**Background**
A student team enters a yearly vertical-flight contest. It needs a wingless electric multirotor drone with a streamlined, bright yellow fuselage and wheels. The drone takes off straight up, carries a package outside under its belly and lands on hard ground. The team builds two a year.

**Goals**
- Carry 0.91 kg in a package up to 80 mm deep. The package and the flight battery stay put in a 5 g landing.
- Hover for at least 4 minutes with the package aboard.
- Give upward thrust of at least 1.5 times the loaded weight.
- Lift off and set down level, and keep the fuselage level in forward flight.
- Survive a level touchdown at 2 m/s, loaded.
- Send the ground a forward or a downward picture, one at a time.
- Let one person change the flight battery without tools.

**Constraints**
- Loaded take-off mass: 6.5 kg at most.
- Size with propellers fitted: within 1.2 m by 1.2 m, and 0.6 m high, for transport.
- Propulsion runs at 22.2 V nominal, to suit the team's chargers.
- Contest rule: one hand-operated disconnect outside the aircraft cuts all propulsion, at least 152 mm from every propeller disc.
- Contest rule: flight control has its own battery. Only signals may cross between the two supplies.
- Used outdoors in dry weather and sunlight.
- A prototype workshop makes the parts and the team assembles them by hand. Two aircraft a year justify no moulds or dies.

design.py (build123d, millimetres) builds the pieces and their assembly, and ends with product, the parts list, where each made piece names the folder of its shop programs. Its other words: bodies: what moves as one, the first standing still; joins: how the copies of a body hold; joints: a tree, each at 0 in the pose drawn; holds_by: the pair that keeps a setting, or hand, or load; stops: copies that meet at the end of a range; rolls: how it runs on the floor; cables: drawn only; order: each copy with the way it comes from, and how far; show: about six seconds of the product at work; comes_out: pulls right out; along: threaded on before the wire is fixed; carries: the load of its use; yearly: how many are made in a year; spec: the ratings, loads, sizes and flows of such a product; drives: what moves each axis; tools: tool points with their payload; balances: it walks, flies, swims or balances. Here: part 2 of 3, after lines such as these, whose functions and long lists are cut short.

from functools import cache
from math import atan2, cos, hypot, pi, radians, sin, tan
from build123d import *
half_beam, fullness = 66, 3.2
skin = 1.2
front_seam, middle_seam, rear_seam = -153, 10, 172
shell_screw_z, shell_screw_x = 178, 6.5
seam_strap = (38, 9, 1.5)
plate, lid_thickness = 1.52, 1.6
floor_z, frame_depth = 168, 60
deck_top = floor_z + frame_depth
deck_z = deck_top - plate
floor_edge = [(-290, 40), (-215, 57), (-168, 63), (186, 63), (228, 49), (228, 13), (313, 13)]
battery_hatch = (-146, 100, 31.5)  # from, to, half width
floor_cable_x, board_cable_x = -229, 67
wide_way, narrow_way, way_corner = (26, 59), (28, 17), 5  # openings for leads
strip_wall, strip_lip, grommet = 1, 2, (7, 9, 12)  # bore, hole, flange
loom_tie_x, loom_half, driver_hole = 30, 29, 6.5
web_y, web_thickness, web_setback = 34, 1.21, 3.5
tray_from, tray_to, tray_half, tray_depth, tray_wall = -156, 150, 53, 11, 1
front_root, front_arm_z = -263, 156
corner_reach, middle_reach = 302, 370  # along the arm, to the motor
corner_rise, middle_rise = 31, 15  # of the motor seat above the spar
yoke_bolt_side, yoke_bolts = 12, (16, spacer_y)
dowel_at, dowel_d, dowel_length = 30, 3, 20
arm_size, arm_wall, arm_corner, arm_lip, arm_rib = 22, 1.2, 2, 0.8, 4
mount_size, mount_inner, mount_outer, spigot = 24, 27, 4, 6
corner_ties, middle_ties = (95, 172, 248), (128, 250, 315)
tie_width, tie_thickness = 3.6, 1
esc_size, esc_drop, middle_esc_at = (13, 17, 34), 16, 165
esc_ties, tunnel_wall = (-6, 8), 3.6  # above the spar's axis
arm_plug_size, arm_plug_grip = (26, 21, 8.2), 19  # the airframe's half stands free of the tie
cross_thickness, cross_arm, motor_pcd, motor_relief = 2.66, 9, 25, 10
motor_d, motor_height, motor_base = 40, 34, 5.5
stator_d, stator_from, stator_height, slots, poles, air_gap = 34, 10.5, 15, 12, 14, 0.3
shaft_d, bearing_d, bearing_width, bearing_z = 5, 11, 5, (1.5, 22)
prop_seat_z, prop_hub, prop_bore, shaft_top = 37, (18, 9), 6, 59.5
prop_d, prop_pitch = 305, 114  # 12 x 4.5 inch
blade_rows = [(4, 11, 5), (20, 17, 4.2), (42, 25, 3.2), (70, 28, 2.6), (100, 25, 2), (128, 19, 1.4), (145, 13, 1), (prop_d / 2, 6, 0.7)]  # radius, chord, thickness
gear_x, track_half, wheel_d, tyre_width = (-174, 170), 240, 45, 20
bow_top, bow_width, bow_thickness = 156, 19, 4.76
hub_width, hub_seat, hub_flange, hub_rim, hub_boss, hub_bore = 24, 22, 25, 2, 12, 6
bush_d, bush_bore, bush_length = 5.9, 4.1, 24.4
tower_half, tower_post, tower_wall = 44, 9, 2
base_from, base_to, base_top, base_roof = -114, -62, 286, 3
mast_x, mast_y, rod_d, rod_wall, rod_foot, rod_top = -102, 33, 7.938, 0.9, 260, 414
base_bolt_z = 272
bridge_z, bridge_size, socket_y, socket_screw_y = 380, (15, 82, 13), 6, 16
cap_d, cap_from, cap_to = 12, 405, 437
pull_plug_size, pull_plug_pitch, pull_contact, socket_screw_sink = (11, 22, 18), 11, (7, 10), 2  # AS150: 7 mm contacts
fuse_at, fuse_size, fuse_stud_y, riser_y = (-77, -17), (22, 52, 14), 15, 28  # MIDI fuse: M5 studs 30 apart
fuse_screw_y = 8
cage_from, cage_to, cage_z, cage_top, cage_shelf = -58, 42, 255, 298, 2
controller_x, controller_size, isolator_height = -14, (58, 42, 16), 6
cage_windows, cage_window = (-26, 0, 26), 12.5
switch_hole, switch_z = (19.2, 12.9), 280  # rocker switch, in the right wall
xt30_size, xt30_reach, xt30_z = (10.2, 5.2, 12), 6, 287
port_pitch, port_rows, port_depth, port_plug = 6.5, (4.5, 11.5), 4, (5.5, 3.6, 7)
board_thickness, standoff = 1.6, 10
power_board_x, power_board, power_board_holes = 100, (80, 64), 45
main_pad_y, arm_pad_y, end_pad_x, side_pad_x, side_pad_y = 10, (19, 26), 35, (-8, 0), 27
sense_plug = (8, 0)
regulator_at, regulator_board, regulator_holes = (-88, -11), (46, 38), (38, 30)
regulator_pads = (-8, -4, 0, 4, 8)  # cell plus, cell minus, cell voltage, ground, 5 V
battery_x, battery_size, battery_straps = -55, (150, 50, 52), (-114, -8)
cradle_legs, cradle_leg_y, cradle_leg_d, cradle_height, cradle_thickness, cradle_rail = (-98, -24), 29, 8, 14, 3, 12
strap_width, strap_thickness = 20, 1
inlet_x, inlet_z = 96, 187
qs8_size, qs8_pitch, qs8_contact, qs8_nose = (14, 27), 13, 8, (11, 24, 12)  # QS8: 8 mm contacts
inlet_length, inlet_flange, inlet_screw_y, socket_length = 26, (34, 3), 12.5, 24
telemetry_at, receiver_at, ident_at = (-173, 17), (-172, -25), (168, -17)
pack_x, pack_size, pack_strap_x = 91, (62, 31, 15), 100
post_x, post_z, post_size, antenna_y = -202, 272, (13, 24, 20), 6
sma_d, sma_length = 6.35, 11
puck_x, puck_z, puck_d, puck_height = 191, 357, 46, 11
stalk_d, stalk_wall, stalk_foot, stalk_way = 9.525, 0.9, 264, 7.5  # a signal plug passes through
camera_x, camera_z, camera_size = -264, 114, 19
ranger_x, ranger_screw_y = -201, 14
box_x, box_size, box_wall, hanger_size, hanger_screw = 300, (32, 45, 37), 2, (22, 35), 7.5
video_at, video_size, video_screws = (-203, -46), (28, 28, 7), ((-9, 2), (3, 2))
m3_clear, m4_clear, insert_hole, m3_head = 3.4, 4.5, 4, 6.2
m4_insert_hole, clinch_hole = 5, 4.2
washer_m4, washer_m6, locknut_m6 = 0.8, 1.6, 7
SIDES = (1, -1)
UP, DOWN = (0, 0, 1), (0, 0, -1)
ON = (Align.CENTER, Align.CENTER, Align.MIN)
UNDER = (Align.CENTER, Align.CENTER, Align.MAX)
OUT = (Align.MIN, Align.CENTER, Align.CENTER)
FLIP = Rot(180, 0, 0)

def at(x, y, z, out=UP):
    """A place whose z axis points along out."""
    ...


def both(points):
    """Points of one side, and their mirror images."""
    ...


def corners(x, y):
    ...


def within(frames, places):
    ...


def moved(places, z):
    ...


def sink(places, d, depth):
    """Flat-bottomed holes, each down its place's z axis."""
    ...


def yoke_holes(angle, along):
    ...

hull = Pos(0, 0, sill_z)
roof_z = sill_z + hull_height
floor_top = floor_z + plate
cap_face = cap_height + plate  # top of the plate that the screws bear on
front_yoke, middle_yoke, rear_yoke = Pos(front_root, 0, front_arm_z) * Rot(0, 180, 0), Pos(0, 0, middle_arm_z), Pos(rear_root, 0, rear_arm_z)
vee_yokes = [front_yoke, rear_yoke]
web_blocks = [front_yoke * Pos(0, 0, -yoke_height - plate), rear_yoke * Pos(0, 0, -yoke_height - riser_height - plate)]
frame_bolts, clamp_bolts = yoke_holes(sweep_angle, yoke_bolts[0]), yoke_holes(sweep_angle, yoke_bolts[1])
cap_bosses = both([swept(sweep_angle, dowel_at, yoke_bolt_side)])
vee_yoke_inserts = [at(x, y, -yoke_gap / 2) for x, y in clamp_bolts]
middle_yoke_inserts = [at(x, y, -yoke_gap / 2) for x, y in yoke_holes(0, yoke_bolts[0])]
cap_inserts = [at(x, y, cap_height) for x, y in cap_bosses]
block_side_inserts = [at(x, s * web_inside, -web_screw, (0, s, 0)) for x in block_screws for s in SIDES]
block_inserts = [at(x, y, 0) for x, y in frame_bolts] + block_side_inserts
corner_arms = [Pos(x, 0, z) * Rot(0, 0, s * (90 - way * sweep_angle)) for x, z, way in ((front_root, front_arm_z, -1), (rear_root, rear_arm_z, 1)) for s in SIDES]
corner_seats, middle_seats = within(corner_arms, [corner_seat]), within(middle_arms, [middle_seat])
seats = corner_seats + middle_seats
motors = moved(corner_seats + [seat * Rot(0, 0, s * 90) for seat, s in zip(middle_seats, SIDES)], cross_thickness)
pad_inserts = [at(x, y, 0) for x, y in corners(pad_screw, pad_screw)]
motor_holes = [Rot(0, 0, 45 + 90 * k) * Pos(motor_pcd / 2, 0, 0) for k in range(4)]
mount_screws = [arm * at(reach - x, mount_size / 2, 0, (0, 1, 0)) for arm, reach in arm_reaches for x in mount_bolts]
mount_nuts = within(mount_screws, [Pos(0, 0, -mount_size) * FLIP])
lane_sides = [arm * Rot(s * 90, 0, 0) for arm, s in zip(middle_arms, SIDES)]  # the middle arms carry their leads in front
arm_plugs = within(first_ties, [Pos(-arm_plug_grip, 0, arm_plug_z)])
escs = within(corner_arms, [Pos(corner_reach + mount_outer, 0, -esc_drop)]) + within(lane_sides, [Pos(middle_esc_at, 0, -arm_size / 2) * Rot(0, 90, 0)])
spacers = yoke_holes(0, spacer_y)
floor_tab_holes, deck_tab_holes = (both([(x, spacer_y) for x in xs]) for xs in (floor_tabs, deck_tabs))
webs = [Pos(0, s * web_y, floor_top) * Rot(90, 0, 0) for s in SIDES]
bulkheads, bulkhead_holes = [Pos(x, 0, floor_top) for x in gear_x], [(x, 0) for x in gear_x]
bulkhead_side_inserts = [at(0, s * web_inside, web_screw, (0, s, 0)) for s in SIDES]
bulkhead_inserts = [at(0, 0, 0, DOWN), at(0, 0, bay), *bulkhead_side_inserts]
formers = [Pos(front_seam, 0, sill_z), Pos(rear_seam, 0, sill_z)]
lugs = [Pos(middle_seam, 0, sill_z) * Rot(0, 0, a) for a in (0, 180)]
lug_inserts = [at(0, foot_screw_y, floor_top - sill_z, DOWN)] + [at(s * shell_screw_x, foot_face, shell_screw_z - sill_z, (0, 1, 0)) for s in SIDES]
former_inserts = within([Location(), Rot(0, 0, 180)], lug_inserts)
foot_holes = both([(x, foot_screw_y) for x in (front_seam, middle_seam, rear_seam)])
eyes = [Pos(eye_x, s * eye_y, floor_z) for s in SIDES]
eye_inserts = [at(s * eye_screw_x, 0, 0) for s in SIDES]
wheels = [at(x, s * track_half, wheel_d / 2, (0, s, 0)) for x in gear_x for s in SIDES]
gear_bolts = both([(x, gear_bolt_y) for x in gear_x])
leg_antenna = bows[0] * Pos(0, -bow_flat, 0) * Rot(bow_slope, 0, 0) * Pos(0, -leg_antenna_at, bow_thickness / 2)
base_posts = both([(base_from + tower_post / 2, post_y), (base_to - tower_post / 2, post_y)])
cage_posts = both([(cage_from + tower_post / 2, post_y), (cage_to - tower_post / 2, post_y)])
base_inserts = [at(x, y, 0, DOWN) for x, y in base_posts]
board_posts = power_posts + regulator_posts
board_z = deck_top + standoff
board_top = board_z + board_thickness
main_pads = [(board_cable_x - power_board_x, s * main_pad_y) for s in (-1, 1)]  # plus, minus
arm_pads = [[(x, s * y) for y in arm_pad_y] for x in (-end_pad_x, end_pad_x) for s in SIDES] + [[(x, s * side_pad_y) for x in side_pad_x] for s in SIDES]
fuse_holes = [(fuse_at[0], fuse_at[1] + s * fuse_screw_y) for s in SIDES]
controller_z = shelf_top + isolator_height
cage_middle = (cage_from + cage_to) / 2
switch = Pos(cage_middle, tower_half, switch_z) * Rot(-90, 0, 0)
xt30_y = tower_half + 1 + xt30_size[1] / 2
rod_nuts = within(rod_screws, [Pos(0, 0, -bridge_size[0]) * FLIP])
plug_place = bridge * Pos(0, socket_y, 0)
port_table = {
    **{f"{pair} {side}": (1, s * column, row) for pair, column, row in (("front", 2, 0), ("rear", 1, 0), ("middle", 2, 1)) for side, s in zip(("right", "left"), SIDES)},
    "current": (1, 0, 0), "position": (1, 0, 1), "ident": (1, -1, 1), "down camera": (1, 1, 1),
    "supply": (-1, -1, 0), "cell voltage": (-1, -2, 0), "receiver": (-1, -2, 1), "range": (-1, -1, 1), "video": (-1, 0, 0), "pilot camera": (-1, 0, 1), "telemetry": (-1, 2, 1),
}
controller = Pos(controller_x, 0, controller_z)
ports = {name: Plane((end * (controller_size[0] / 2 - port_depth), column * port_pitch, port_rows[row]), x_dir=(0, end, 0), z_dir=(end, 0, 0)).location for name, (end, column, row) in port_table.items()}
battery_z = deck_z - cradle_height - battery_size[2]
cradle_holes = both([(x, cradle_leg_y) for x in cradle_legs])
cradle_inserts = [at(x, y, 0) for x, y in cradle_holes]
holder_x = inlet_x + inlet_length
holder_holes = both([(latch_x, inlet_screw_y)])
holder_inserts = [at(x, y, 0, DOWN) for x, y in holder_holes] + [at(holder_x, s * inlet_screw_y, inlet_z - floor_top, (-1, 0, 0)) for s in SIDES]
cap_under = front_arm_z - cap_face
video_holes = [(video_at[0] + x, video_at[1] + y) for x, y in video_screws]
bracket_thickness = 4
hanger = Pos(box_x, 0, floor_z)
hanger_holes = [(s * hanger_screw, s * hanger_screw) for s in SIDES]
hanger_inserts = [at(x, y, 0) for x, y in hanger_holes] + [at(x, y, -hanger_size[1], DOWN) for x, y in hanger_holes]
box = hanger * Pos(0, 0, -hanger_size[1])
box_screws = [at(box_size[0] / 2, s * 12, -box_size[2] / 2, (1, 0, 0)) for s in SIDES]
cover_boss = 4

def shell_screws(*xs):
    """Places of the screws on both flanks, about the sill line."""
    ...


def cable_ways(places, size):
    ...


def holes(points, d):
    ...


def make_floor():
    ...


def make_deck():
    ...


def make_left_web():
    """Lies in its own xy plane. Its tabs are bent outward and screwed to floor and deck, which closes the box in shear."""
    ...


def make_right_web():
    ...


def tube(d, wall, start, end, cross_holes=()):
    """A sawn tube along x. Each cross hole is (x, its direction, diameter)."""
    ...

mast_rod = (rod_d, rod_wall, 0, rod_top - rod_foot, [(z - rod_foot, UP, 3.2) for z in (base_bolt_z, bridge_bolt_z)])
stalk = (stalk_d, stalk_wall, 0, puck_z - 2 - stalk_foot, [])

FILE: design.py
# ---------------------------------------------------------------- mast, cage and sensor mounts
def make_mast_base():
    """A portal over the regulator, with sockets for the mast rods; z = 0 is on the deck."""
    length, middle, height = base_to - base_from, (base_from + base_to) / 2, base_top - deck_top
    with BuildPart() as base:
        with Locations((middle, 0, 0)):
            Box(length, 2 * tower_half, height, align=ON)
            fillet(base.edges().filter_by(Axis.Z), 2)
            Box(length, 2 * (tower_half - tower_wall), height - base_roof, align=ON, mode=Mode.SUBTRACT)
        with BuildSketch():
            with Locations(*base_posts):
                RectangleRounded(tower_post, tower_post, 2)
        extrude(amount=height)
        with BuildSketch(Plane.XZ):
            with Locations((middle, 0)):
                RectangleRounded(length - 2 * tower_post - 2, 2 * (rod_foot - deck_top - 6), 6)
            with Locations((middle + 6, base_bolt_z - deck_top)):
                RegularPolygon(7, 4)
        extrude(amount=tower_half, both=True, mode=Mode.SUBTRACT)
        with Locations(*[(mast_x, s * (mast_y + 2), height) for s in SIDES]):
            Box(bridge_size[0], 16, base_top - rod_foot + 2, align=UNDER)
        sink([at(mast_x, s * mast_y, height) for s in SIDES], rod_d + 0.25, base_top - rod_foot)
        bolts = [at(mast_x + bridge_size[0] / 2, s * mast_y, base_bolt_z - deck_top, (1, 0, 0)) for s in SIDES]
        sink(bolts, m3_clear, bridge_size[0])
        sink(within(bolts, [FLIP, Pos(0, 0, -bridge_size[0])]), 11, length)
        sink([at(fuse_at[0], riser_y, height)], 10, base_roof)
        sink([at(x, y, height) for x, y in fuse_holes], m3_clear, base_roof)
        sink(base_inserts, insert_hole, 8)
    return base.part


def make_mast_rod():
    return tube(*mast_rod)


def make_mast_bridge():
    """The socket's flange lies under it, so a pull on the plug goes into the rods."""
    width, length, height = bridge_size
    with BuildPart() as part:
        with BuildSketch():
            RectangleRounded(width, length, 2)
            holes(both([(0, mast_y)]), rod_d + 0.25)
            holes([(0, socket_y + s * socket_screw_y) for s in SIDES], m3_clear)
            with Locations((0, socket_y)):  # two AS150 side by side
                SlotOverall(pull_plug_size[1] + 0.4, pull_plug_size[0] + 0.4, rotation=90, mode=Mode.SUBTRACT)
        extrude(amount=height)
        sink([at(width / 2, s * mast_y, height / 2, (1, 0, 0)) for s in SIDES], m3_clear, width)
        sink([at(0, socket_y + s * socket_screw_y, height) for s in SIDES], m3_head, socket_screw_sink)
    return part.part


def make_mast_cap():
    """A bright marker on the left rod, beside the pull plug."""
    with BuildPart() as cap:
        Cylinder(cap_d / 2, cap_to - cap_from, align=ON)
        fillet(cap.edges().group_by(Axis.Z)[-1], 3)
        sink([at(0, 0, 0, DOWN)], rod_d + 0.2, rod_top - cap_from)
    return cap.part


def make_avionics_cage():
    """Open at both ends for the leads. Its right wall carries the control rail's switch and plug, outside; z = 0 is under its shelf."""
    length, middle, height = cage_to - cage_from, cage_middle, cage_top - cage_z
    ledge, sleeve_top, sleeve_out = xt30_z - cage_z - xt30_size[0] / 2 - 2, xt30_z - cage_z + xt30_size[0] / 2 + 2, xt30_size[1] + 3
    with BuildPart() as cage:
        with Locations((middle, 0, 0)):
            Box(length, 2 * tower_half, height, align=ON)
        fillet(cage.edges().filter_by(Axis.Z), 2)
        with Locations((middle, 0, cage_shelf)):
            Box(length, 2 * (tower_half - tower_wall), height, align=ON, mode=Mode.SUBTRACT)
        with BuildSketch():
            with Locations(*cage_posts):
                RectangleRounded(tower_post, tower_post, 2)
        extrude(amount=height)
        for s, xs in zip(SIDES, (cage_windows[::2], cage_windows)):
            with BuildSketch(Plane.XZ):
                with Locations(*[(middle + x, height / 2) for x in xs]):
                    RegularPolygon(cage_window, 6, rotation=30)
            extrude(amount=tower_half, dir=(0, s, 0), mode=Mode.SUBTRACT)
        with Locations(Pos(0, 0, -cage_z) * switch):
            Box(*switch_hole, tower_wall, align=UNDER, mode=Mode.SUBTRACT)
        with BuildSketch(Plane.YZ.offset(cage_to)):  # sleeve for the XT30
            Polygon((tower_half - 2, ledge - sleeve_out - 2), (tower_half + sleeve_out, ledge), (tower_half + sleeve_out, sleeve_top), (tower_half - 2, sleeve_top), align=None)
            with Locations((xt30_y, xt30_z - cage_z)):
                Rectangle(xt30_size[1] + 0.1, xt30_size[0] + 0.1, mode=Mode.SUBTRACT)
        extrude(amount=xt30_size[2], dir=(-1, 0, 0))
        with BuildSketch():
            with Locations((controller_x, 0)):
                RectangleRounded(30, 60, 4)
            with Locations((cage_to - 16, 0)):
                RectangleRounded(20, 56, 4)
        extrude(amount=cage_shelf, mode=Mode.SUBTRACT)
        sink([at(x, y, height) for x, y in cage_posts], m3_clear, height)
    return cage.part


def make_cage_lid():
    with BuildPart() as lid:
        with BuildSketch():
            with Locations(((cage_from + cage_to) / 2, 0)):
                RectangleRounded(cage_to - cage_from + 4, 2 * tower_half + 2, 5)
            holes(cage_posts, m3_clear)
        extrude(amount=lid_thickness)
    return lid.part


def make_antenna_post():
    with BuildPart() as post:
        with BuildSketch():
            RectangleRounded(*post_size[:2], 4)
            holes(both([(0, antenna_y)]), sma_d + 0.15)  # SMA
        extrude(amount=post_size[2])
        with Locations(*both([(post_size[0] / 2, antenna_y)])):  # the leads leave aft, over the roof
            Box(post_size[0], 3, post_size[2] - sma_length - 2, align=ON, mode=Mode.SUBTRACT)
    return post.part


def make_stalk():
    return tube(*stalk)


def make_puck_seat():
    with BuildPart() as seat:
        Cylinder(15, 2, align=UNDER)
        Cone(stalk_d / 2 + 1.8, stalk_d / 2 + 3.8, 9, align=UNDER)
        sink([at(0, 0, -9, DOWN)], stalk_d + 0.15, 7)
        Hole(stalk_way / 2)
    return seat.part


def make_camera_bracket():
    """Screwed under the front cap; its fork squeezes the pilot's camera at any tilt. z = 0 is on the cap."""
    x, y = front_root - cap_bosses[0][0], cap_bosses[0][1]
    fork = camera_size + 2 * bracket_thickness
    with BuildPart() as bracket:
        with BuildSketch():
            with Locations((x, 0)):
                SlotCenterToCenter(2 * y, 11, rotation=90)
            with Locations((x, 0)):
                Rectangle(camera_x + 7 - x, fork, align=(Align.MIN, Align.CENTER))
            holes(both([(x, y)]), m3_clear)
            holes([(front_root - x, y) for x, y in frame_bolts[:2]], m3_head)  # the yoke's screw heads
        extrude(amount=-bracket_thickness)
        with BuildSketch(Plane.XZ):
            with Locations((camera_x, 0)):
                Rectangle(14, cap_under - camera_z, align=(Align.CENTER, Align.MAX))
            with Locations((camera_x, camera_z - cap_under)):
                Circle(7)
                Circle(1.2, mode=Mode.SUBTRACT)
        extrude(amount=fork / 2, both=True)
        with Locations((camera_x, 0, -bracket_thickness)):
            Box(14, camera_size, 50, align=UNDER, mode=Mode.SUBTRACT)
    return bracket.part


def make_box_hanger():
    size, height = hanger_size
    with BuildPart() as part:
        with BuildSketch():
            RectangleRounded(size, size, 3)
            holes([(0, 0)], grommet[2] + 0.5)
        extrude(amount=-height)
        sink(hanger_inserts, insert_hole, 8)
    return part.part


def make_camera_box():
    """Open below for the lens; the camera shows through a window in each side."""
    length, width, height = box_size
    with BuildPart() as part:
        Box(*box_size, align=UNDER)
        fillet(part.edges().filter_by(Axis.Z), 2)
        with Locations((0, 0, -2 * box_wall)):
            Box(length - 2 * box_wall, width - 2 * box_wall, height, align=UNDER, mode=Mode.SUBTRACT)
        with BuildSketch(Plane.XZ):
            with Locations((0, -height / 2 - 0.5)):
                RectangleRounded(length - 8, height - 8, 3)
        extrude(amount=width, both=True, mode=Mode.SUBTRACT)
        sink([at(x, y, 0) for x, y in hanger_holes], m3_clear, 2 * box_wall)
        sink([at(x, y, -2 * box_wall + 2) for x, y in hanger_holes], m3_head, 2)
        with BuildSketch(Plane.YZ.offset(-length / 2)):  # sunk panel in front
            with Locations((0, -height / 2 - 0.5)):
                RectangleRounded(width - 8, height - 8, 3)
        extrude(amount=0.8, dir=(1, 0, 0), mode=Mode.SUBTRACT)
        sink([at(0, 0, 0)], grommet[0], 2 * box_wall)
        sink(box_screws, m3_clear, box_wall)
    return part.part


# ---------------------------------------------------------------- circuit boards
main_hole, arm_hole, lead_hole = 5, 2, 1.3


def circuit_board(size, pattern, wire_holes):
    with BuildPart() as board:
        with BuildSketch():
            RectangleRounded(*size, 3)
            holes(corners(pattern[0] / 2, pattern[1] / 2), 3.2)
            for points, d in wire_holes:
                holes(points, d)
        extrude(amount=board_thickness)
    return board.part


def make_power_board():
    """Holes M3 on a 45 mm square."""
    return circuit_board(power_board, (power_board_holes, power_board_holes), [(main_pads, main_hole), (sum(arm_pads, []), arm_hole)])


def make_regulator_board():
    return circuit_board(regulator_board, regulator_holes, [([(regulator_holes[0] / 2, y) for y in regulator_pads], lead_hole)])


# ---------------------------------------------------------------- bought: the outrunner and its propeller
def make_motor_base():
    """Vented foot with four M3 and the bearing tube; the leads leave along +x."""
    with BuildPart() as base:
        Cylinder(motor_d / 2 - 1, motor_base, align=ON)
        chamfer(base.edges().group_by(Axis.Z)[0], 1)
        Cylinder(7, bearing_z[1] + bearing_width, align=ON)
        sink([Rot(0, 0, a) * Pos(12.5, 0, motor_base) for a in (90, 180, 270)], 8, motor_base)
        sink(moved(motor_holes, motor_base), 3, motor_base)
        sink([at(0, 0, bearing_z[0] + bearing_width)], bearing_d, 10)
        sink([at(0, 0, bearing_z[1], DOWN)], bearing_d, 10)
        Hole(bearing_d / 2 - 0.8)
    return base.part


def make_motor_stator():
    """Twelve laminated teeth."""
    with BuildPart() as stator:
        with BuildSketch(Plane.XY.offset(stator_from)):
            Circle(stator_d / 2)
            Circle(stator_d / 2 - 1, mode=Mode.SUBTRACT)
            with PolarLocations(stator_d / 2 - 0.5, slots, 180 / slots):
                Rectangle(2, 1.8, mode=Mode.SUBTRACT)
            with PolarLocations(12.5, slots):
                Rectangle(8, 2.2)
            Circle(9)
            Circle(7, mode=Mode.SUBTRACT)
        extrude(amount=stator_height)
    return stator.part


def make_motor_winding():
    """A coil on each tooth, linked by a ring of end turns."""
    with BuildPart() as winding:
        for k in range(slots):
            with BuildSketch(Plane(Rot(0, 0, 360 * k / slots) * Pos(9.6, 0, stator_from + stator_height / 2) * Plane.YZ.location)):
                SlotOverall(stator_height + 5, 4.8, rotation=90)
                Rectangle(2.2, stator_height, mode=Mode.SUBTRACT)
            extrude(amount=6)
        with BuildSketch(Plane.XY.offset(stator_from - 1)):
            Circle(11.5)
            Circle(10.2, mode=Mode.SUBTRACT)
        extrude(amount=-2)
    return winding.part


def make_motor_bearing():
    """685, shielded."""
    with BuildPart() as bearing:
        Cylinder(bearing_d / 2, bearing_width, align=ON)
        Hole(shaft_d / 2)
    return bearing.part


def make_motor_bell():
    """Steel sleeve and spoked cap."""
    r, skirt = motor_d / 2, motor_base + 1.5
    with BuildPart() as bell:
        with BuildSketch(Plane.XZ):
            Polygon((r - 1, skirt), (r, skirt), (r, motor_height - 3.5), (r - 3, motor_height - 1), (7, motor_height), (shaft_d / 2, motor_height),
                    (shaft_d / 2, bearing_z[1] + bearing_width), (3.4, bearing_z[1] + bearing_width), (6, motor_height - 3), (r - 3, motor_height - 3.5), (r - 1, motor_height - 5), align=None)
        revolve(axis=Axis.Z)
        with BuildSketch(Plane.XY.offset(motor_height)) as spokes:
            with PolarLocations(12.5, 6):
                Polygon((-4, -2.8), (3.6, -6.6), (3.6, 6.6), (-4, 2.8), align=None)
            fillet(spokes.vertices(), 1.8)
        extrude(amount=-4, mode=Mode.SUBTRACT)
    return bell.part


def make_motor_magnets():
    """Fourteen magnets in their bond line."""
    with BuildPart() as magnets:
        with BuildSketch(Plane.XY.offset(stator_from)):
            Circle(motor_d / 2 - 1)
            Circle(stator_d / 2 + air_gap, mode=Mode.SUBTRACT)
            with PolarLocations(stator_d / 2 + 0.6, poles):
                Rectangle(2, 1.4, mode=Mode.SUBTRACT)
        extrude(amount=stator_height)
    return magnets.part


def make_motor_shaft():
    """With its retaining clip under the lower bearing, the propeller's seat and the M6 stud."""
    with BuildPart() as shaft:
        Cylinder(shaft_d / 2, prop_seat_z, align=ON)
        with Locations((0, 0, bearing_z[0] - 0.05)):
            Cylinder(3.8, 0.7, align=UNDER)
        with Locations((0, 0, prop_seat_z)):
            Cylinder(7, prop_seat_z - motor_height, align=UNDER)
            Cylinder(prop_bore / 2, shaft_top - prop_seat_z, align=ON)
        chamfer(shaft.edges().group_by(Axis.Z)[-1], 0.6)
    return shaft.part


def propeller(hand):
    """Two twisted, cambered blades; hand 1 lifts when it turns anticlockwise from above."""
    foil = [(0.5, 0), (0.5, 0.9), (0, 1), (-0.5, 0.06), (-0.5, -0.06), (0, -0.1), (0.5, -0.7)]  # along the chord, across it
    sections = []
    for r, chord, thickness in blade_rows:
        twist = min(atan2(prop_pitch, 2 * pi * r), radians(12 + r / 2))
        points = [Vector(r, hand * (u * chord * cos(twist) - v * thickness * sin(twist)), prop_hub[1] / 2 + u * chord * sin(twist) + v * thickness * cos(twist)) for u, v in foil]
        sections.append(Wire([Edge.make_bezier(*points[:4]), Edge.make_line(*points[3:5]), Edge.make_bezier(*points[4:], points[0])]))
    with BuildPart() as prop:
        Cylinder(prop_hub[0] / 2, prop_hub[1], rotation=(0, 0, 90), align=ON)
        with PolarLocations(0, 2):
            add(Solid.make_loft(sections))
        sink([at(0, 0, prop_hub[1])], prop_bore + 0.1, prop_hub[1])
    return prop.part


def make_anticlockwise_propeller():
    return propeller(1)


def make_clockwise_propeller():
    return propeller(-1)


# ---------------------------------------------------------------- bought: electrics
def case(length, width, height, corner=2):
    with BuildPart() as part:
        with BuildSketch():
            RectangleRounded(length, width, corner)
        extrude(amount=height)
        chamfer(part.edges().group_by(Axis.Z)[-1], min(corner / 2, 1))
    return part.part


def make_speed_controller():
    """Its back is at x = 0. The supply comes in at the low end; the phases leave at the high one."""
    thickness, width, length = esc_size
    with BuildPart() as esc:
        Box(*esc_size, align=(Align.MIN, Align.CENTER, Align.MIN))
        fillet(esc.edges().filter_by(Axis.Z).group_by(Axis.X)[-1], 2)
        with Locations(*[(thickness, y, 14) for y in (-4.5, -1.5, 1.5, 4.5)]):  # cooling fins
            Box(4, 1.4, 18, mode=Mode.SUBTRACT)
    return esc.part


def make_battery():
    with BuildPart() as battery:
        Box(*battery_size, align=ON)
        fillet(battery.edges().filter_by(Axis.X), 3)
    return battery.part


def make_control_battery():
    with BuildPart() as pack:
        Box(*pack_size, align=ON)
        fillet(pack.edges().filter_by(Axis.X), 2)
    return pack.part


def band(points, width, thickness, corner):
    """A closed strap about x, whose inside runs through points given as (y, z)."""
    with BuildSketch() as inside:
        Polygon(*points, align=None)
        fillet(inside.vertices(), corner)
    with BuildPart() as part:
        with BuildSketch(Plane.YZ):
            add(Face(inside.wire().offset_2d(thickness)))
            add(inside.sketch, mode=Mode.SUBTRACT)
        extrude(amount=width / 2, both=True)
    return part.part


def make_battery_strap():
    half, high = battery_size[1] / 2, battery_size[2] + cradle_thickness
    return band([(-half, 0), (half, 0), (half, high), (-half, high)], strap_width, strap_thickness, 0.5)


def make_payload_strap():
    """Two tails, each with an eye round a bar of the floor, that lap under the payload. With none aboard they close round the tray; z = 0 is under the floor."""
    inner, outer = tray_half + strap_thickness, floor_edge[3][1]
    with BuildPart() as strap:
        with BuildSketch(Plane.YZ):
            RectangleRounded(2 * inner, 2 * (tray_depth + strap_thickness), 2)
            RectangleRounded(2 * tray_half, 2 * tray_depth, 1, mode=Mode.SUBTRACT)
            split(bisect_by=Plane.XZ)
            with Locations((0, -tray_depth - strap_thickness)):
                Rectangle(tray_half, 2 * strap_thickness)
        extrude(amount=strap_width / 2, both=True)
        for s in SIDES:
            add(band([(s * inner, -7), (s * (outer + 0.1), -0.5), (s * (outer + 0.1), plate), (s * inner, plate)], strap_width, strap_thickness, 0.2))
    return strap.part


def make_control_strap():
    half, low, high = pack_size[1] / 2, -skin - 0.4, pack_size[2]
    return band([(-half, low), (half, low), (half, high), (-half, high)], strap_width / 2, strap_thickness, 0.5)


def cable_tie(points, corner=0.8):
    with BuildPart() as tie:
        add(band(points, tie_width, tie_thickness, corner))
        with Locations((0, points[-1][0] + 4, points[-1][1] + tie_thickness / 2)):
            Box(tie_width + 1.4, 5, 4, align=ON)
    return tie.part


def sleeve_tie(width, depth):
    """Round an arm's sleeve and what lies against it."""
    half = arm_size / 2
    return cable_tie([(-half, -half), (-width / 2, -half - depth), (width / 2, -half - depth), (half, -half), (half, half), (-half, half)])


def make_arm_tie():
    return sleeve_tie(10, 3.4)


def make_plug_tie():
    return sleeve_tie(*arm_plug_size[1:])


def make_middle_controller_tie():
    return sleeve_tie(esc_size[1], esc_size[0])


def make_corner_controller_tie():
    """Through the mount's tunnel and round the speed controller, whose back is at z = 0."""
    half, (thickness, width, _) = mount_size / 2 + 0.4, esc_size
    return cable_tie([(-half, 0), (-half, -tunnel_wall), (half, -tunnel_wall), (half, 0), (width / 2, thickness), (-width / 2, thickness)], 0.5)


def make_leg_tie():
    half = bow_width / 2
    return cable_tie([(-half - 0.3, -bow_thickness), (half + 0.3, -bow_thickness), (half + 0.3, 4), (-half - 0.3, 4)])


def make_loom_tie():
    """Holds the leads up under the deck; z = 0 is the deck's top."""
    low = lane_z - main_wire / 2 - deck_top
    return cable_tie([(-loom_half, low), (loom_half, low), (loom_half, 0), (-loom_half, 0)])


def edge_strip(length, width):
    """A rubber channel laid round an opening's edge; z = 0 is under the plate."""
    with BuildPart() as strip:
        with BuildSketch(Plane.XY.offset(-strip_wall)):
            RectangleRounded(length + 2 * strip_lip, width + 2 * strip_lip, way_corner + strip_lip)
            RectangleRounded(length - 2 * strip_wall, width - 2 * strip_wall, way_corner - strip_wall, mode=Mode.SUBTRACT)
        extrude(amount=plate + 2 * strip_wall)
        with BuildSketch():
            Rectangle(2 * length, 2 * width)
            cable_ways([(0, 0)], (length, width))
        extrude(amount=plate, mode=Mode.SUBTRACT)
    return strip.part


def make_long_grommet_strip():
    return edge_strip(*wide_way)


def make_short_grommet_strip():
    return edge_strip(*narrow_way)


def make_hatch_strip():
    return edge_strip(battery_hatch[1] - battery_hatch[0], 2 * battery_hatch[2])


def make_grommet():
    bore, hole, flange = grommet
    with BuildPart() as part:
        add(ring(bore, flange, -strip_wall, plate + strip_wall))
        add(ring(hole, 2 * flange, 0, plate), mode=Mode.SUBTRACT)
    return part.part


def keyed(width, depth, start, end, key):
    """A connector's body along z, with two corners cut off so that it mates one way only."""
    with BuildPart() as body:
        with Locations((0, 0, start)):
            Box(width, depth, end - start, align=ON)
        chamfer(body.edges().filter_by(Axis.Z).group_by(Axis.Y if depth > width else Axis.X)[-1], key)
    return body.part


def grip_ribs(width, length, zs):
    with Locations(*[(s * width / 2, 0, z) for s in SIDES for z in zs]):
        Box(1, length, 1.2, mode=Mode.SUBTRACT)


pull_poles, qs8_poles = both([(0, pull_plug_pitch / 2)]), both([(0, qs8_pitch / 2)])
contact_grip = 0.02  # sprung contacts and plug bodies are drawn this far into their sockets


def make_pull_plug():
    """Two AS150 plugs in one sleeve; z = 0 meets the socket's mouth."""
    width, length, height = pull_plug_size
    with BuildPart() as plug:
        with BuildSketch():
            SlotOverall(length, width, rotation=90)
        extrude(amount=height)
        grip_ribs(width, length, (5, 8, 11, 14))
        with Locations(*pull_poles):
            Cylinder(pull_contact[0] / 2 + contact_grip, pull_contact[1], align=UNDER)
        chamfer(plug.edges().group_by(Axis.Z)[0], 0.5)
    return plug.part


def make_mast_socket():
    """Two AS150 sockets in their panel mount; the live contacts lie deep in it."""
    width, length, _ = pull_plug_size
    with BuildPart() as socket:
        with BuildSketch():
            SlotOverall(length, width, rotation=90)
        extrude(amount=bridge_size[2])
        sink([at(x, y, bridge_size[2]) for x, y in pull_poles], pull_contact[0], pull_contact[1] + 0.5)
        with BuildSketch():
            SlotCenterToCenter(2 * socket_screw_y, width + 1, rotation=90)
            holes(both([(0, socket_screw_y)]), 3)
        extrude(amount=-5)
    return socket.part


def make_battery_socket():
    """The female QS8, on the battery's own leads, so that the live contacts are recessed; z = 0 meets the plug's shroud."""
    with BuildPart() as socket:
        add(keyed(*qs8_size, 0, socket_length, 3.5))
        add(keyed(*qs8_nose[:2], -qs8_nose[2], 0, 2.7))
        chamfer(socket.edges().group_by(Axis.Z)[0], 0.5)
        grip_ribs(qs8_size[0], 16, range(5, socket_length - 2, 3))
        sink([at(x, y, -qs8_nose[2], DOWN) for x, y in qs8_poles], qs8_contact, qs8_nose[2])
    return socket.part


def make_battery_plug():
    """The male QS8 in its panel mount, on the aircraft; its pins stand in a shroud."""
    depth = qs8_nose[2] + 0.2
    with BuildPart() as plug:
        add(keyed(*qs8_size, -inlet_length, 0, 3.5))
        add(keyed(qs8_nose[0] + 0.2, qs8_nose[1] + 0.2, -depth, 0, 2.7), mode=Mode.SUBTRACT)
        with Locations(*[(x, y, -depth) for x, y in qs8_poles]):
            Cylinder(qs8_contact / 2 + contact_grip, depth - 2, align=ON)
        with BuildSketch(Plane.XY.offset(-inlet_length)):
            RectangleRounded(inlet_flange[0], qs8_size[1], 8)
            holes([(s * inlet_screw_y, 0) for s in SIDES], m3_clear)
        extrude(amount=inlet_flange[1])
    return plug.part


def make_control_connector():
    """The male XT30, on the aircraft; z = 0 is the mouth of its shroud."""
    width, depth, length = xt30_size
    with BuildPart() as plug:
        add(keyed(width, depth, -length, 0, 1.4))
        add(keyed(width - 1.4, depth - 1.4, -xt30_reach - 0.2, 0, 1), mode=Mode.SUBTRACT)
        with Locations(*[(s * 2.5, 0, -xt30_reach - 0.2) for s in SIDES]):
            Cylinder(1 + contact_grip, xt30_reach - 1, align=ON)
    return plug.part


def make_control_socket():
    """The female XT30, on the control battery's leads."""
    width, depth, length = xt30_size
    with BuildPart() as socket:
        add(keyed(width, depth, 0, length, 1.4))
        add(keyed(width - 1.5, depth - 1.5, -xt30_reach, 0, 1))
        sink([at(s * 2.5, 0, -xt30_reach, DOWN) for s in SIDES], 2, xt30_reach)
    return socket.part


def make_control_switch():
    """A snap-in rocker switch; z = 0 is the panel's face."""
    with BuildPart() as part:
        Box(19, 12.7, 11, align=UNDER)
        Box(21, 15, 2, align=ON)
        with BuildSketch(Plane.XZ):
            Polygon((-8.3, 2), (8.3, 2), (8.3, 5.1), (-8.3, 3.1), align=None)
        extrude(amount=5, both=True)
        with Locations(*[(s * 3.5, 0, -11) for s in SIDES]):
            Box(0.8, 4.8, 6.1, align=UNDER)
    return part.part


def make_arm_connector():
    """A mated pair with two power and two signal poles, along x; the female half is the airframe's."""
    length, width, height = arm_plug_size
    with BuildPart() as pair:
        Box(*arm_plug_size, align=OUT)
        chamfer(pair.edges().filter_by(Axis.X).group_by(Axis.Y)[-1], 2)
        chamfer(pair.edges().filter_by(Axis.X).group_by(Axis.Y)[0], 0.8)
        with Locations(*[(x, 0, -height / 2) for x in (3, 6, 9)]):  # grip
            Box(1.2, width - 8, 1, mode=Mode.SUBTRACT)
        with Locations((length / 2, 0, -height / 2)):
            Box(0.4, width, 0.8, mode=Mode.SUBTRACT)
    return pair.part


def make_signal_plug():
    width, depth, length = port_plug
    return keyed(width + 2 * contact_grip, depth, 0, length, 1)


fuse_threads = [at(0, s * fuse_screw_y, 0, DOWN) for s in SIDES]


def make_fuse_holder():
    with BuildPart() as holder:
        add(case(*fuse_size, 3))
        with Locations(*[(0, s * fuse_stud_y, fuse_size[2]) for s in SIDES]):
            Cylinder(5, 3, align=ON)
        sink(fuse_threads, 3, 7)
    return holder.part


def make_flight_controller():
    length, width, height = controller_size
    with BuildPart() as unit:
        add(case(*controller_size, 4))
        with Locations(*[(x, y, height) for x in (-18, -6, 6, 18) for y in (-11, 11)]):  # spare keyed sockets
            Box(4.5, 11, 8, mode=Mode.SUBTRACT)
        with Locations(*ports.values()):
            add(keyed(*port_plug[:2], 0, port_depth, 1), mode=Mode.SUBTRACT)
    return unit.part


def make_isolator():
    with BuildPart() as isolator:
        Cylinder(5, isolator_height, align=ON)
        with Locations((0, 0, isolator_height / 2)):
            Torus(5.5, 1.8, mode=Mode.SUBTRACT)
    return isolator.part


def make_telemetry_radio():
    return case(50, 26, 10)


video_threads = [at(x, y, 0) for x, y in video_screws]
video_jack, jack_length, sma_pitch = Pos(10, -4, -video_size[2]), 5, 25.4 / 36  # SMA, 1/4-36


def make_video_transmitter():
    """Screwed under the floor, in the rotors' wash."""
    length, width, height = video_size
    with BuildPart() as unit:
        Box(*video_size, align=UNDER)
        fillet(unit.edges().filter_by(Axis.Z), 2)
        with Locations(*[(-4, y, -height) for y in range(-10, 11, 4)]):  # cooling fins
            Box(length - 12, 1.6, 2, mode=Mode.SUBTRACT)
        with Locations(video_jack):
            Cylinder(sma_d / 2, jack_length, align=UNDER)
        sink(video_threads, 3, 5.5)
    return unit.part


def make_video_antenna():
    """A stub on a short, stiff lead; z = 0 is on the transmitter."""
    with BuildPart() as antenna:
        Cylinder(4.3, 9, align=UNDER)
        Cylinder(1.8, 28, align=UNDER)
        sink([at(0, 0, 0)], sma_d, jack_length + 1.5)
        with Locations(at(0, 0, -28, (-1, 0, -2))):
            Sphere(2.4)
            Cone(2, 4.5, 22, align=ON)
        fillet(antenna.faces().filter_by(GeomType.PLANE).sort_by(Axis.Z)[0].edges(), 2.5)
    return antenna.part


def make_receiver():
    return case(40, 22, 8)


def make_ident_module():
    return case(36, 25, 8)


def make_positioning_puck():
    with BuildPart() as puck:
        Cylinder(puck_d / 2, puck_height, align=ON)
        chamfer(puck.edges().group_by(Axis.Z)[0], 6, 4)
        fillet(puck.edges().group_by(Axis.Z)[-1], 2.5)
    return puck.part


def whip(length, d, rise):
    """A hinged antenna, leaning forward."""
    with BuildPart() as antenna:
        Cylinder(sma_d / 2, sma_length, align=UNDER)
        Cylinder(4.8, 5, align=ON)
        with Locations((0, 0, 5)):
            Sphere(4.6)
        with Locations(at(0, 0, 5, (-cos(radians(rise)), 0, sin(radians(rise))))):
            Cone(d / 2, d / 3, length, align=ON)
        fillet(antenna.faces().filter_by(GeomType.PLANE).sort_by(Axis.X)[0].edges(), d / 5)
    return antenna.part


def make_long_antenna():
    return whip(172, 8.4, 10)


def make_short_antenna():
    return whip(50, 6, 28)


def make_leg_antenna():
    with BuildPart() as antenna:
        Box(bow_width, 16, 4, align=ON)
        with Locations((-bow_width / 2 + 1, -5, 2.2)):
            Box(12, 3.6, 3.6, align=(Align.MAX, Align.CENTER, Align.CENTER))
        with Locations((-bow_width / 2 - 9, -5, 4)):
            Cylinder(2.4, 18, align=UNDER)
    return antenna.part


def make_pilot_camera():
    with BuildPart() as camera:
        Box(camera_size, camera_size, camera_size)
        fillet(camera.edges().filter_by(Axis.X), 2)
        with Locations(at(-camera_size / 2, 0, 0, (-1, 0, 0))):
            Cylinder(6, 10, align=ON)
        with Locations(at(-camera_size / 2 - 10, 0, 0, (-1, 0, 0))):
            Cylinder(8, 12, align=ON)
        sink([at(-camera_size / 2 - 22, 0, 0, (-1, 0, 0))], 11, 1)
        sink([at(0, s * camera_size / 2, 0, (0, s, 0)) for s in SIDES], 2, 5)
    return camera.part


def make_range_finder():
    with BuildPart() as finder:
        Box(24, 42, 22, align=UNDER)
        fillet(finder.edges().filter_by(Axis.Z), 4)
        with Locations(*both([(0, 10.5)])):
            Cylinder(9.5, 37, align=UNDER)
        sink([at(0, s * 10.5, -37, DOWN) for s in SIDES], 15, 2)
        sink([at(0, s * ranger_screw_y, 0) for s in SIDES], 3, 8)
    return finder.part


def make_down_camera():
    """Built about the top of its box."""
    length, width, height = box_size
    with BuildPart() as camera:
        with Locations((0.15, 0, -2 * box_wall)):
            Box(length - 2 * box_wall - 0.3, width - 2 * box_wall - 0.6, height - 2 * box_wall - 3, align=UNDER)
        fillet(camera.edges().filter_by(Axis.Z), 1.5)
        with Locations((0, 0, -height)):
            Cylinder(8, 3, align=ON)
        sink([at(0, 0, -height, DOWN)], 12, 1)
        sink(moved(box_screws, -box_wall), 3, 8)
    return camera.part


def make_tyre():
    with BuildPart() as tyre:
        with BuildSketch(Plane.XZ) as section:
            with Locations((hub_flange / 2, 0)):
                Rectangle((wheel_d - hub_flange) / 2, tyre_width, align=(Align.MIN, Align.CENTER))
            fillet(section.vertices().group_by(Axis.X)[-1], 8)
            with Locations((hub_seat / 2, 0)):
                Rectangle(3, tyre_width - 2 * hub_rim, align=(Align.MIN, Align.CENTER))
        revolve(axis=Axis.Z)
    return tyre.part


# ---------------------------------------------------------------- bought: fasteners
@cache
def cap_screw(d, length):
    """ISO 4762"""
    head, key = {2: (3.8, 1.5), 3: (5.5, 2.5), 4: (7, 3)}[d]
    with BuildPart() as screw:
        Cylinder(head / 2, d, align=ON)
        Cylinder(d / 2, length, align=UNDER)
        with BuildSketch(Plane.XY.offset(d)):
            RegularPolygon(key / 2, 6, major_radius=False)
        extrude(amount=-0.55 * d, mode=Mode.SUBTRACT)
    return screw.part


@cache
def button_screw(length):
    """ISO 7380, M3"""
    with BuildPart() as screw:
        with BuildSketch(Plane.XZ):
            with BuildLine():
                Polyline((1.3, 1.65), (0, 1.65), (0, -length), (1.5, -length), (1.5, 0), (2.85, 0), (2.85, 0.25))
                RadiusArc((2.85, 0.25), (1.3, 1.65), -3.2)
            make_face()
        revolve(axis=Axis.Z)
        with BuildSketch(Plane.XY.offset(1.65)):
            RegularPolygon(1, 6, major_radius=False)
        extrude(amount=-1.1, mode=Mode.SUBTRACT)
    return screw.part


def make_thumb_screw():
    """DIN 464, M4 x 12."""
    with BuildPart() as screw:
        Cylinder(2, 12, align=UNDER)
        chamfer(screw.edges().group_by(Axis.Z)[0], 0.45)
        Cylinder(4, 6, align=ON)
        with BuildSketch(Plane.XY.offset(6)):
            Circle(8)
            with PolarLocations(8, 30):
                Rectangle(0.7, 0.7, rotation=45, mode=Mode.SUBTRACT)
        extrude(amount=3.5)
    return screw.part

def make_clinch_nut():
    """Self-clinching, M3; its shank goes into the sheet below z = 0."""
    with BuildPart() as nut:
        Cylinder(3.15, 1.5, align=ON)
        Cylinder(clinch_hole / 2, 0.9, align=UNDER)
        Hole(1.5)
    return nut.part


def make_spar_dowel():
    """ISO 2338"""
    with BuildPart() as dowel:
        Cylinder(dowel_d / 2, dowel_length, align=ON)
        chamfer(dowel.edges().filter_by(GeomType.CIRCLE), 0.3)
    return dowel.part


@cache
def locknut(d):
    """ISO 10511"""
    flats, hexagon, height = {3: (5.5, 2.4, 4), 4: (7, 3.2, 5), 6: (10, 5.2, locknut_m6)}[d]
    with BuildPart() as nut:
        with BuildSketch():
            RegularPolygon(flats / 2, 6, major_radius=False)
        extrude(amount=hexagon)
        Cylinder(flats / 2 - 0.2, height, align=ON)
        Hole(d / 2)
    return nut.part


@cache
def ring(bore, outside, start, end):
    """A washer or a threaded insert."""
    with BuildPart() as part:
        with Locations((0, 0, start)):
            Cylinder(outside / 2, end - start, align=ON)
        Hole(bore / 2)
    return part.part


# ---------------------------------------------------------------- wiring
def lead(d, colour, *route, body="airframe"):
    """A cable along straight runs, each corner rounded to a little over three diameters."""
    points = [Vector(p) for p in route]
    ways = [(b - a).normalized() for a, b in zip(points, points[1:])]
    marks = [(points[0], ways[0])]
    for a, corner, b, u, v in zip(points, points[1:], points[2:], ways, ways[1:]):
        angle, radius = radians(u.get_angle(v)), 3.1 * d
        reach = radius * tan(angle / 2)
        if angle > radians(40):
            marks += [(corner - u * reach, u), (corner + (v - u).normalized() * (hypot(radius, reach) - radius), (u + v).normalized()), (corner + v * reach, v)]
        else:
            reach = max(reach, 0.3 * min((corner - a).length, (b - corner).length, 30))
            marks += [(corner - u * reach, u), (corner + v * reach, v)]
    marks.append((points[-1], ways[-1]))
    marks = [mark for mark, following in zip(marks, marks[1:]) if (mark[0] - following[0]).length > 1] + marks[-1:]
    return {"d": d, "finish": f"{colour} plastic", "through": [[body, [round(c, 2) for c in p], [round(c, 4) for c in way]] for p, way in marks]}


def twin(*route):
    return [lead(sensor_wire, colour, *[(x, y + s * sensor_wire / 2, z) for x, y, z in route]) for colour, s in zip(("#8c1410", "black"), SIDES)]


def on(frame, *points):
    return [(frame * Pos(p)).position for p in points]


main_wire, arm_wire, cell_wire, signal_wire, sensor_wire = 6.2, 2.8, 2, 1.6, 1.3  # 8, 16, 18, 24 and 26 AWG
lane_z, main_lane = deck_z - 6.5, 13  # leads run under the deck
tied_z = -arm_size / 2 - 1.65
# Plus, minus, signal and the signal's own ground: the place of each in an arm's ties, and under the deck
arm_wires = [(arm_wire, "#8c1410", -0.3, 20.5), (arm_wire, "black", -3.2, 23.4), (sensor_wire, "#44444a", 1.9, 18.3), (sensor_wire, "black", 3.3, 17)]
signal_plugs = within([controller], ports.values())


def from_port(name, run=10, aside=0):
    """The back of a plug in the flight controller, and a point straight behind it."""
    end = port_table[name][0]
    return [tuple(p) for p in on(controller * ports[name], (end * aside, 0, port_plug[2]), (end * aside, 0, port_plug[2] + run))]


def into_plug(n, lane, run=16):
    return on(arm_plugs[n], (-run, lane, 0), (0, lane, 0))


def out_of_plug(n, lane):
    return on(arm_plugs[n], (arm_plug_size[0], lane, 0), (arm_plug_size[0] + 12, lane, 0))


def loom_leads():
    """From the power board and the flight controller to the plug at each arm's root."""
    out = []
    for n, s in enumerate(SIDES):
        for k, (d, colour, lane, y) in enumerate(arm_wires):
            pad = [(power_board_x + x, y) for x, y in (arm_pads[n + 2 * pair][k % 2] for pair in range(3))]
            front, rear, middle = (from_port(f"{pair} {('right', 'left')[n]}", run, s * (2.5 - k) * sensor_wire) for pair, run in (("front", 32), ("rear", 25), ("middle", 28)))
            start = [(*pad[0], board_z), (*pad[0], lane_z)] if k < 2 else [*front, (50, s * y, lane_z)]
            out.append(lead(d, colour, *start, (loom_tie_x, s * y, lane_z), (floor_cable_x, s * y, lane_z), (floor_cable_x, s * y, cap_under - 8), *into_plug(n, s * lane)))
            start = [(*pad[1], board_top), (*pad[1], 250), (192, pad[1][1], 250)] if k < 2 else [*rear, (150, s * (y - 5), 256), (196, s * (y - 2), 248)]
            out.append(lead(d, colour, *start, (224, s * (y + 14), deck_top + 6), (254 + lane, s * (y + 16), deck_top + 6), *into_plug(2 + n, -s * lane)))
            x = 45.5 - y
            start = [(*pad[2], board_top), (*pad[2], 249 + 3 * k), (x, s * 27, 249 + 3 * k)] if k < 2 else [*middle, (46, middle[1][1], 246), (x, s * (39 - y), 244)]
            wrap = on(lane_sides[n], (66, -s * (21 + lane), 8), (78 - lane, -s * (20 + lane / 2), -11), (88 - lane, -s * (9 - lane), -18))
            out.append(lead(d, colour, *start, (x, s * 50, 237), *wrap, *into_plug(4 + n, s * lane, 10)))
    return out


def arm_leads():
    """From each arm's plug through its ties, with a sag between the outer two, into its speed controller."""
    out, sag = [], (corner_ties[1] + corner_ties[2]) / 2
    for d, colour, place, _ in arm_wires:
        for n, (arm, s) in enumerate(zip(corner_arms, (1, -1, -1, 1))):
            lane = s * place
            out.append(lead(d, colour, *out_of_plug(n, lane), *on(arm, (corner_ties[1], lane, tied_z), (sag, lane, tied_z - 5), (corner_ties[2], lane, tied_z),
                                                                  (corner_reach - mount_inner, lane, tied_z - 1.5), (corner_reach + mount_outer, lane, tied_z - 1.5))))
        for n, (side, s) in enumerate(zip(lane_sides, SIDES), 4):
            out.append(lead(d, colour, *out_of_plug(n, s * place), *on(side, (middle_esc_at, s * place, tied_z - 3))))
    return out


def phase_leads():
    out, foot = [], motor_d / 2 - 1
    for y in (-3, 0, 3):
        for esc, motor in zip(escs[:4], motors):
            out.append(lead(arm_wire, "black", *on(esc, (esc_size[0], y, esc_size[2] - 4), (esc_size[0] + 15, y, esc_size[2] - 4)), *on(motor, (foot + 13, y, 3), (foot, y, 3))))
        for side, motor, s in zip(lane_sides, motors[4:], SIDES):
            run = on(side, (middle_esc_at + esc_size[2], y, tied_z - 3), (middle_esc_at + esc_size[2] + 14, y, tied_z - 2), *[(x, y, tied_z) for x in (middle_ties[1], middle_ties[2] + 9)], (middle_reach - 28, y, -24 - y))
            out.append(lead(arm_wire, "black", *run, *on(motor, (foot + 14, s * y, -middle_rise), (foot + 14, s * y, 3), (foot, s * y, 3))))
    return out


def to_nose(name, y):
    """From the flight controller's front, down through the deck and through the front bulkhead."""
    port = from_port(name, 22)
    return [*port, (-105, y + 4, port[1][2]), (-137, y + 4, port[1][2] - 12), (-137, y, 195), (gear_x[0] - 10, y, 195)]


def over_roof(s, y, radio_end):
    """An antenna's lead arches over the roof and drops through the hatch to its radio."""
    return lead(signal_wire, "black", (post_x, s * antenna_y, post_top - sma_length), (post_x, s * antenna_y, post_z + 3.5), (post_x + 14, s * antenna_y, post_z + 3.5),
                (-160, y / 2, 291), (-129, y, 299), (-129, y, deck_top + 5), (radio_end, y, deck_top + 5))


pole_y, plug_top, socket_under = pull_plug_pitch / 2, bridge_z + bridge_size[2] + pull_plug_size[2], bridge_z - 5
battery_end, socket_back, plus_z, minus_z = battery_x + battery_size[0] / 2, inlet_x - socket_length, inlet_z + qs8_pitch / 2, inlet_z - qs8_pitch / 2
battery_lead_z, turn_x = battery_z + 42, holder_x + 30
fuse_top, stud_a, stud_b = base_top + fuse_size[2] + 3, fuse_at[1] + fuse_stud_y, fuse_at[1] - fuse_stud_y
pads = [(regulator_at[0] + regulator_holes[0] / 2, regulator_at[1] + y) for y in regulator_pads]
pack_end, xt30_front, xt30_back, switch_tabs = pack_x + pack_size[0] / 2, cage_to - xt30_size[2], cage_to + xt30_size[2], on(switch, (3.5, 0, -17), (-3.5, 0, -17))
post_top, over_controller = post_z + post_size[2], controller_z + controller_size[2] + 5
telemetry_end, receiver_end = telemetry_at[0] + 25, receiver_at[0] + 20

# Propulsion rail: 6S 5 Ah battery, 22.2 V, 38 A in hover, 49 A with the payload. Each speed controller limits its motor to 21 A: 126 A in all, for seconds.
# Battery, QS8 pair (150 A), 125 A fuse, AS150 pull plug (150 A, anti-spark) and its loop, power board, all in 8 AWG.
# The pull plug is the stop: it opens the plus lead and so cuts all six drives.
# Each motor: a 16 AWG pair from the power board, and a signal lead with its own ground from outputs 1 to 6, through the arm's plug to its 40 A controller; three phase leads.
# Control rail: 2S 1.3 Ah battery, 7.4 V, XT30 pair, switch, 3 A fuse and converter on the regulator board, 5 V and 1.9 A to the flight controller.
# Only signals cross between the rails, as the contest asks. The flight controller reads both batteries: the 6S and its current from the power board,
# the 2S from the regulator board's divider. It won't arm, or it warns and lands, under 3.5 V a cell of either.
cables = [
    *[lead(main_wire, colour, (battery_end, y, battery_lead_z), (battery_end + 13, y, battery_lead_z), (socket_back - 13, 0, z), (socket_back, 0, z)) for colour, y, z in (("red", -17, plus_z), ("black", 14, minus_z))],
    lead(main_wire, "black", (holder_x, 0, minus_z), (turn_x, 0, minus_z), (turn_x, 20, 217), (board_cable_x - 5, main_pad_y, 209), (board_cable_x, main_pad_y, board_z)),
    lead(main_wire, "red", (holder_x, 0, plus_z), (turn_x, 0, plus_z), (turn_x, -29, lane_z), (118, -29, lane_z), (82, 0, lane_z), (10, 0, lane_z), (-35, main_lane, lane_z), (fuse_at[0] + 2, main_lane + 1, lane_z),
         (fuse_at[0], riser_y, base_top - 14), (fuse_at[0], riser_y, fuse_top + 20), (fuse_at[0], stud_b, fuse_top + 20), (fuse_at[0], stud_b, fuse_top)),
    lead(main_wire, "red", (fuse_at[0], stud_a, fuse_top), (mast_x, socket_y - pole_y, 335), (mast_x, socket_y - pole_y, socket_under)),
    lead(main_wire, "red", (mast_x, socket_y + pole_y, socket_under), (mast_x, socket_y + pole_y, socket_under - 22), (-120, 10, 305), (-134, -main_lane, lane_z), (loom_tie_x, -main_lane, lane_z),
         (board_cable_x - 4, -main_pad_y, lane_z), (board_cable_x, -main_pad_y, board_z)),
    lead(main_wire, "red", (mast_x, socket_y + pole_y, plug_top), (mast_x, socket_y + pole_y, plug_top + 11), (-56, 18, 448), (-20, 16, 488), (-58, -16, 494), (-87, -12, 458), (-92, -2, 434), (mast_x, socket_y - pole_y, plug_top), body="pull plug"),
    *loom_leads(),
    *arm_leads(),
    *phase_leads(),
    *[lead(cell_wire, colour, (pack_end, 8, roof_z + 8 + z), (pack_end + 10, 8, roof_z + 8 + z), (pack_end + 10, xt30_y - 12, xt30_z + z), (pack_end - 14, xt30_y, xt30_z + z), (xt30_back, xt30_y, xt30_z + z)) for colour, z in (("red", -2.5), ("black", 2.5))],
    lead(cell_wire, "red", (xt30_front, xt30_y, xt30_z - 2.5), (17, xt30_y + 2, switch_z - 1), (17, 18, over_controller), (switch_tabs[0].X, 18, over_controller), switch_tabs[0]),
    lead(cell_wire, "red", switch_tabs[1], (switch_tabs[1].X, 16, over_controller), (-45, pads[0][1] - 3, over_controller), (*pads[0], 258), (*pads[0], board_top)),
    lead(cell_wire, "black", (xt30_front, xt30_y, xt30_z + 2.5), (18, xt30_y + 2, switch_z + 3), (18, 5, over_controller + 3), (-45, pads[1][1] - 4, over_controller + 3), (*pads[1], 262), (*pads[1], board_top)),
    *[lead(signal_wire, colour, *port, (*pad, port[0][2]), (*pad, board_top)) for colour, pad, port in zip(("#44444a", "black", "red"), pads[2:], (from_port("cell voltage"), from_port("supply", 10, -0.8), from_port("supply", 10, 0.8)))],
    *twin(*from_port("current", 22), (power_board_x + sense_plug[0], 0, 256), (power_board_x + sense_plug[0], 0, board_top)),
    *twin(*from_port("position", 14), (55, 0, 269), (140, 0, 262), (puck_x, 0, stalk_foot - 12), (puck_x, 0, puck_z)),
    *twin(*from_port("ident", 14), (55, -4, 269), (144, -8, 260), (144, -8, deck_top + 4), (ident_at[0] - 18, -8, deck_top + 4)),
    *twin(*from_port("down camera", 14), (55, 4, 269), (140, 5, 260), (200, 5, 254), (200, 5, floor_top + 2.5), (250, 0, floor_top + 2.5), (box_x, 0, floor_top + 8), (box_x, 0, floor_z - hanger_size[1] - 2 * box_wall)),
    *twin(*from_port("telemetry", 40), (-122, 18, 272), (-138, 20, deck_top + 5), (telemetry_end, 20, deck_top + 5)),
    *twin(*from_port("receiver", 40), (-122, -20, 272), (-140, -20, deck_top + 4), (receiver_end, -20, deck_top + 4)),
    *twin(*to_nose("range", 6), (floor_cable_x + 4, 6, 195), (floor_cable_x + 4, 6, floor_z - 12), (ranger_x - 12, 6, floor_z - 12)),
    *twin(*to_nose("pilot camera", 9), (floor_cable_x - 3, 9, 195), (floor_cable_x - 3, 0, 135), (-242, 0, camera_z), (camera_x + camera_size / 2, 0, camera_z)),
    *twin(*to_nose("video", 3), (floor_cable_x + 7, -25, 195), (floor_cable_x + 7, -25, floor_z - 14), (video_at[0] - 10, video_at[1] + 12, floor_z - 14), (video_at[0] - 10, video_at[1] + 12, floor_z - video_size[2])),
    over_roof(1, 25, telemetry_end),
    over_roof(-1, -28, receiver_end),
    lead(signal_wire, "black", (receiver_at[0] - 20, -20, deck_top + 4), (floor_cable_x + 6, -10, deck_top + 4), (floor_cable_x + 6, -10, floor_z - 19), (floor_cable_x + 6, -62, floor_z - 19), *on(leg_antenna, (-8, 66, 4), (0, 45, 1.5), (0, 8, 1.5))),
]


def lying(z, points):
    """Screws from above, with their heads at z."""
    return [at(x, y, z) for x, y in points]


def hanging(z, points):
    return [at(x, y, z, DOWN) for x, y in points]


UPRIGHT = Rot(0, -90, 0)  # stands a tube on its end
ON_EDGE = Rot(90, 0, 0)  # stands a flat piece on its lower edge
seam_straps = [Pos(middle_seam, s * half_beam, shell_screw_z) * Rot(-s * 90, 0, 0) for s in SIDES]
prop_top = prop_seat_z + prop_hub[1]
axle_face = bush_length / 2 + washer_m4

# Each insert's place, by the copy that it is melted into.
insert_hosts = {
    **{f"Former-{n}": within([p], former_inserts) for n, p in enumerate(formers, 1)},
    **{f"Side lug-{n}": within([p], lug_inserts) for n, p in enumerate(lugs, 1)},
    **{f"Web block-{n}": within([p], block_inserts) for n, p in enumerate(web_blocks, 1)},
    **{f"Wire eye-{n}": within([p], eye_inserts) for n, p in enumerate(eyes, 1)},
    **{f"Vee yoke-{n}": within([p], vee_yoke_inserts) for n, p in enumerate(vee_yokes, 1)},
    **{f"Vee cap-{n}": within([p], cap_inserts) for n, p in enumerate(vee_yokes, 1)},
    "Middle yoke-1": within([middle_yoke], middle_yoke_inserts),
    **{f"Corner mount-{n}": within([p], pad_inserts) for n, p in enumerate(corner_seats, 1)},
    **{f"Middle mount-{n}": within([p], pad_inserts) for n, p in enumerate(middle_seats, 1)},
    "Mast base-1": within([Pos(0, 0, deck_top)], base_inserts),
    "Box hanger-1": within([hanger], hanger_inserts),
    **{f"Bulkhead-{n}": within([p], bulkhead_inserts) for n, p in enumerate(bulkheads, 1)},
    "Battery cradle-1": within([Pos(0, 0, deck_z)], cradle_inserts),
    "Inlet holder-1": within([Pos(0, 0, floor_top)], holder_inserts),
}

# Each screw's place, by its size and by what it fastens. Those without a locknut have a nylon locking patch
short_screws = {
    "spacers": hanging(floor_z, spacers), "lugs": hanging(floor_z, foot_holes[2:4]), "formers": hanging(floor_z, foot_holes[:2] + foot_holes[4:]),
    "eyes": within(eyes, moved(eye_inserts, plate)), "webs": moved(within(web_blocks, block_side_inserts) + within(bulkheads, bulkhead_side_inserts), web_thickness),
    "floor": hanging(floor_z, bulkhead_holes), "deck": lying(deck_top, bulkhead_holes), "cradle": lying(deck_top, cradle_holes),
    "towers": hanging(deck_z, base_posts + cage_posts), "ranger": lying(floor_top, both([(ranger_x, ranger_screw_y)])), "fuse": hanging(base_top - base_roof, fuse_holes),
    "hanger": within([hanger], moved(hanger_inserts[:2], plate)), "box": within([hanger], moved(hanger_inserts[2:], box_wall)), "camera": within([box], box_screws),
    "straps": moved(within([hull], shell_screws(middle_seam - shell_screw_x, middle_seam + shell_screw_x)), seam_strap[2]),
    "holder": hanging(floor_z, holder_holes), "inlet": within([Pos(0, 0, floor_top)], moved(holder_inserts[2:], inlet_flange[1])),
    **{f"motor {n}": within([motor], within(motor_holes, [Pos(0, 0, -cross_thickness) * FLIP])) for n, motor in enumerate(motors, 1)},
    **{f"cross {n}": within([seat], moved(pad_inserts, cross_thickness)) for n, seat in enumerate(seats, 1)},
}
stub_screws = {
    "floor": hanging(floor_z, floor_tab_holes), "deck": lying(deck_top, deck_tab_holes),
    "pillars": hanging(deck_z, board_posts), "boards": lying(board_top, board_posts), "video": lying(floor_top, video_holes),
    "nose": within([hull], shell_screws(front_seam - shell_screw_x)), "front shell": within([hull], shell_screws(front_seam + shell_screw_x)),
    "rear shell": within([hull], shell_screws(rear_seam - shell_screw_x)), "tail": within([hull], shell_screws(rear_seam + shell_screw_x)),
}
boss_screws = {"bracket": within([front_yoke], moved(cap_inserts, plate + bracket_thickness)), "cover": within([rear_yoke], moved(cap_inserts, plate + cover_boss))}
clamp_screws = {
    "front": within([front_yoke], lying(cap_face, clamp_bolts)), "rear": within([rear_yoke], lying(cap_face, clamp_bolts)),
    "middle": within([middle_yoke], lying(cap_face, yoke_holes(0, yoke_bolts[0]))),
    "socket": within([plug_place], lying(bridge_size[2] - socket_screw_sink, both([(0, socket_screw_y)]))),
}
frame_screws = {
    "front": within([front_yoke], lying(cap_face, frame_bolts)), "middle": within([middle_yoke], lying(cap_face, spacers)),
    **{f"mount {n + 1}": mount_screws[2 * n:2 * n + 2] for n in range(6)},
}
small_nuts = {**{f"mount {n + 1}": mount_nuts[2 * n:2 * n + 2] for n in range(6)}, "base": rod_nuts[:2], "bridge": rod_nuts[2:]}
gear_screws, axle_screws = hanging(bow_top - bow_thickness, gear_bolts), moved(wheels, axle_face)
large_nuts = {"gear": lying(floor_top, gear_bolts), "axles": within(wheels, [Pos(0, 0, -axle_face - bow_thickness) * FLIP])}
wheel_washers = within(wheels, [Pos(0, 0, -axle_face), Pos(0, 0, bush_length / 2)])
transmitter = Pos(*video_at, floor_z)


def copies(places, piece):
    if isinstance(places, dict):
        places = sum(places.values(), [])
    return [place * piece for place in places]


if __name__ == "__main__":
    assembly = Compound(children=[
        Pos(0, 0, floor_z) * make_floor(),  # Floor-1
        Pos(0, 0, deck_z) * make_deck(),  # Deck-1
        webs[0] * make_right_web(),  # Right web-1
        webs[1] * make_left_web(),  # Left web-1
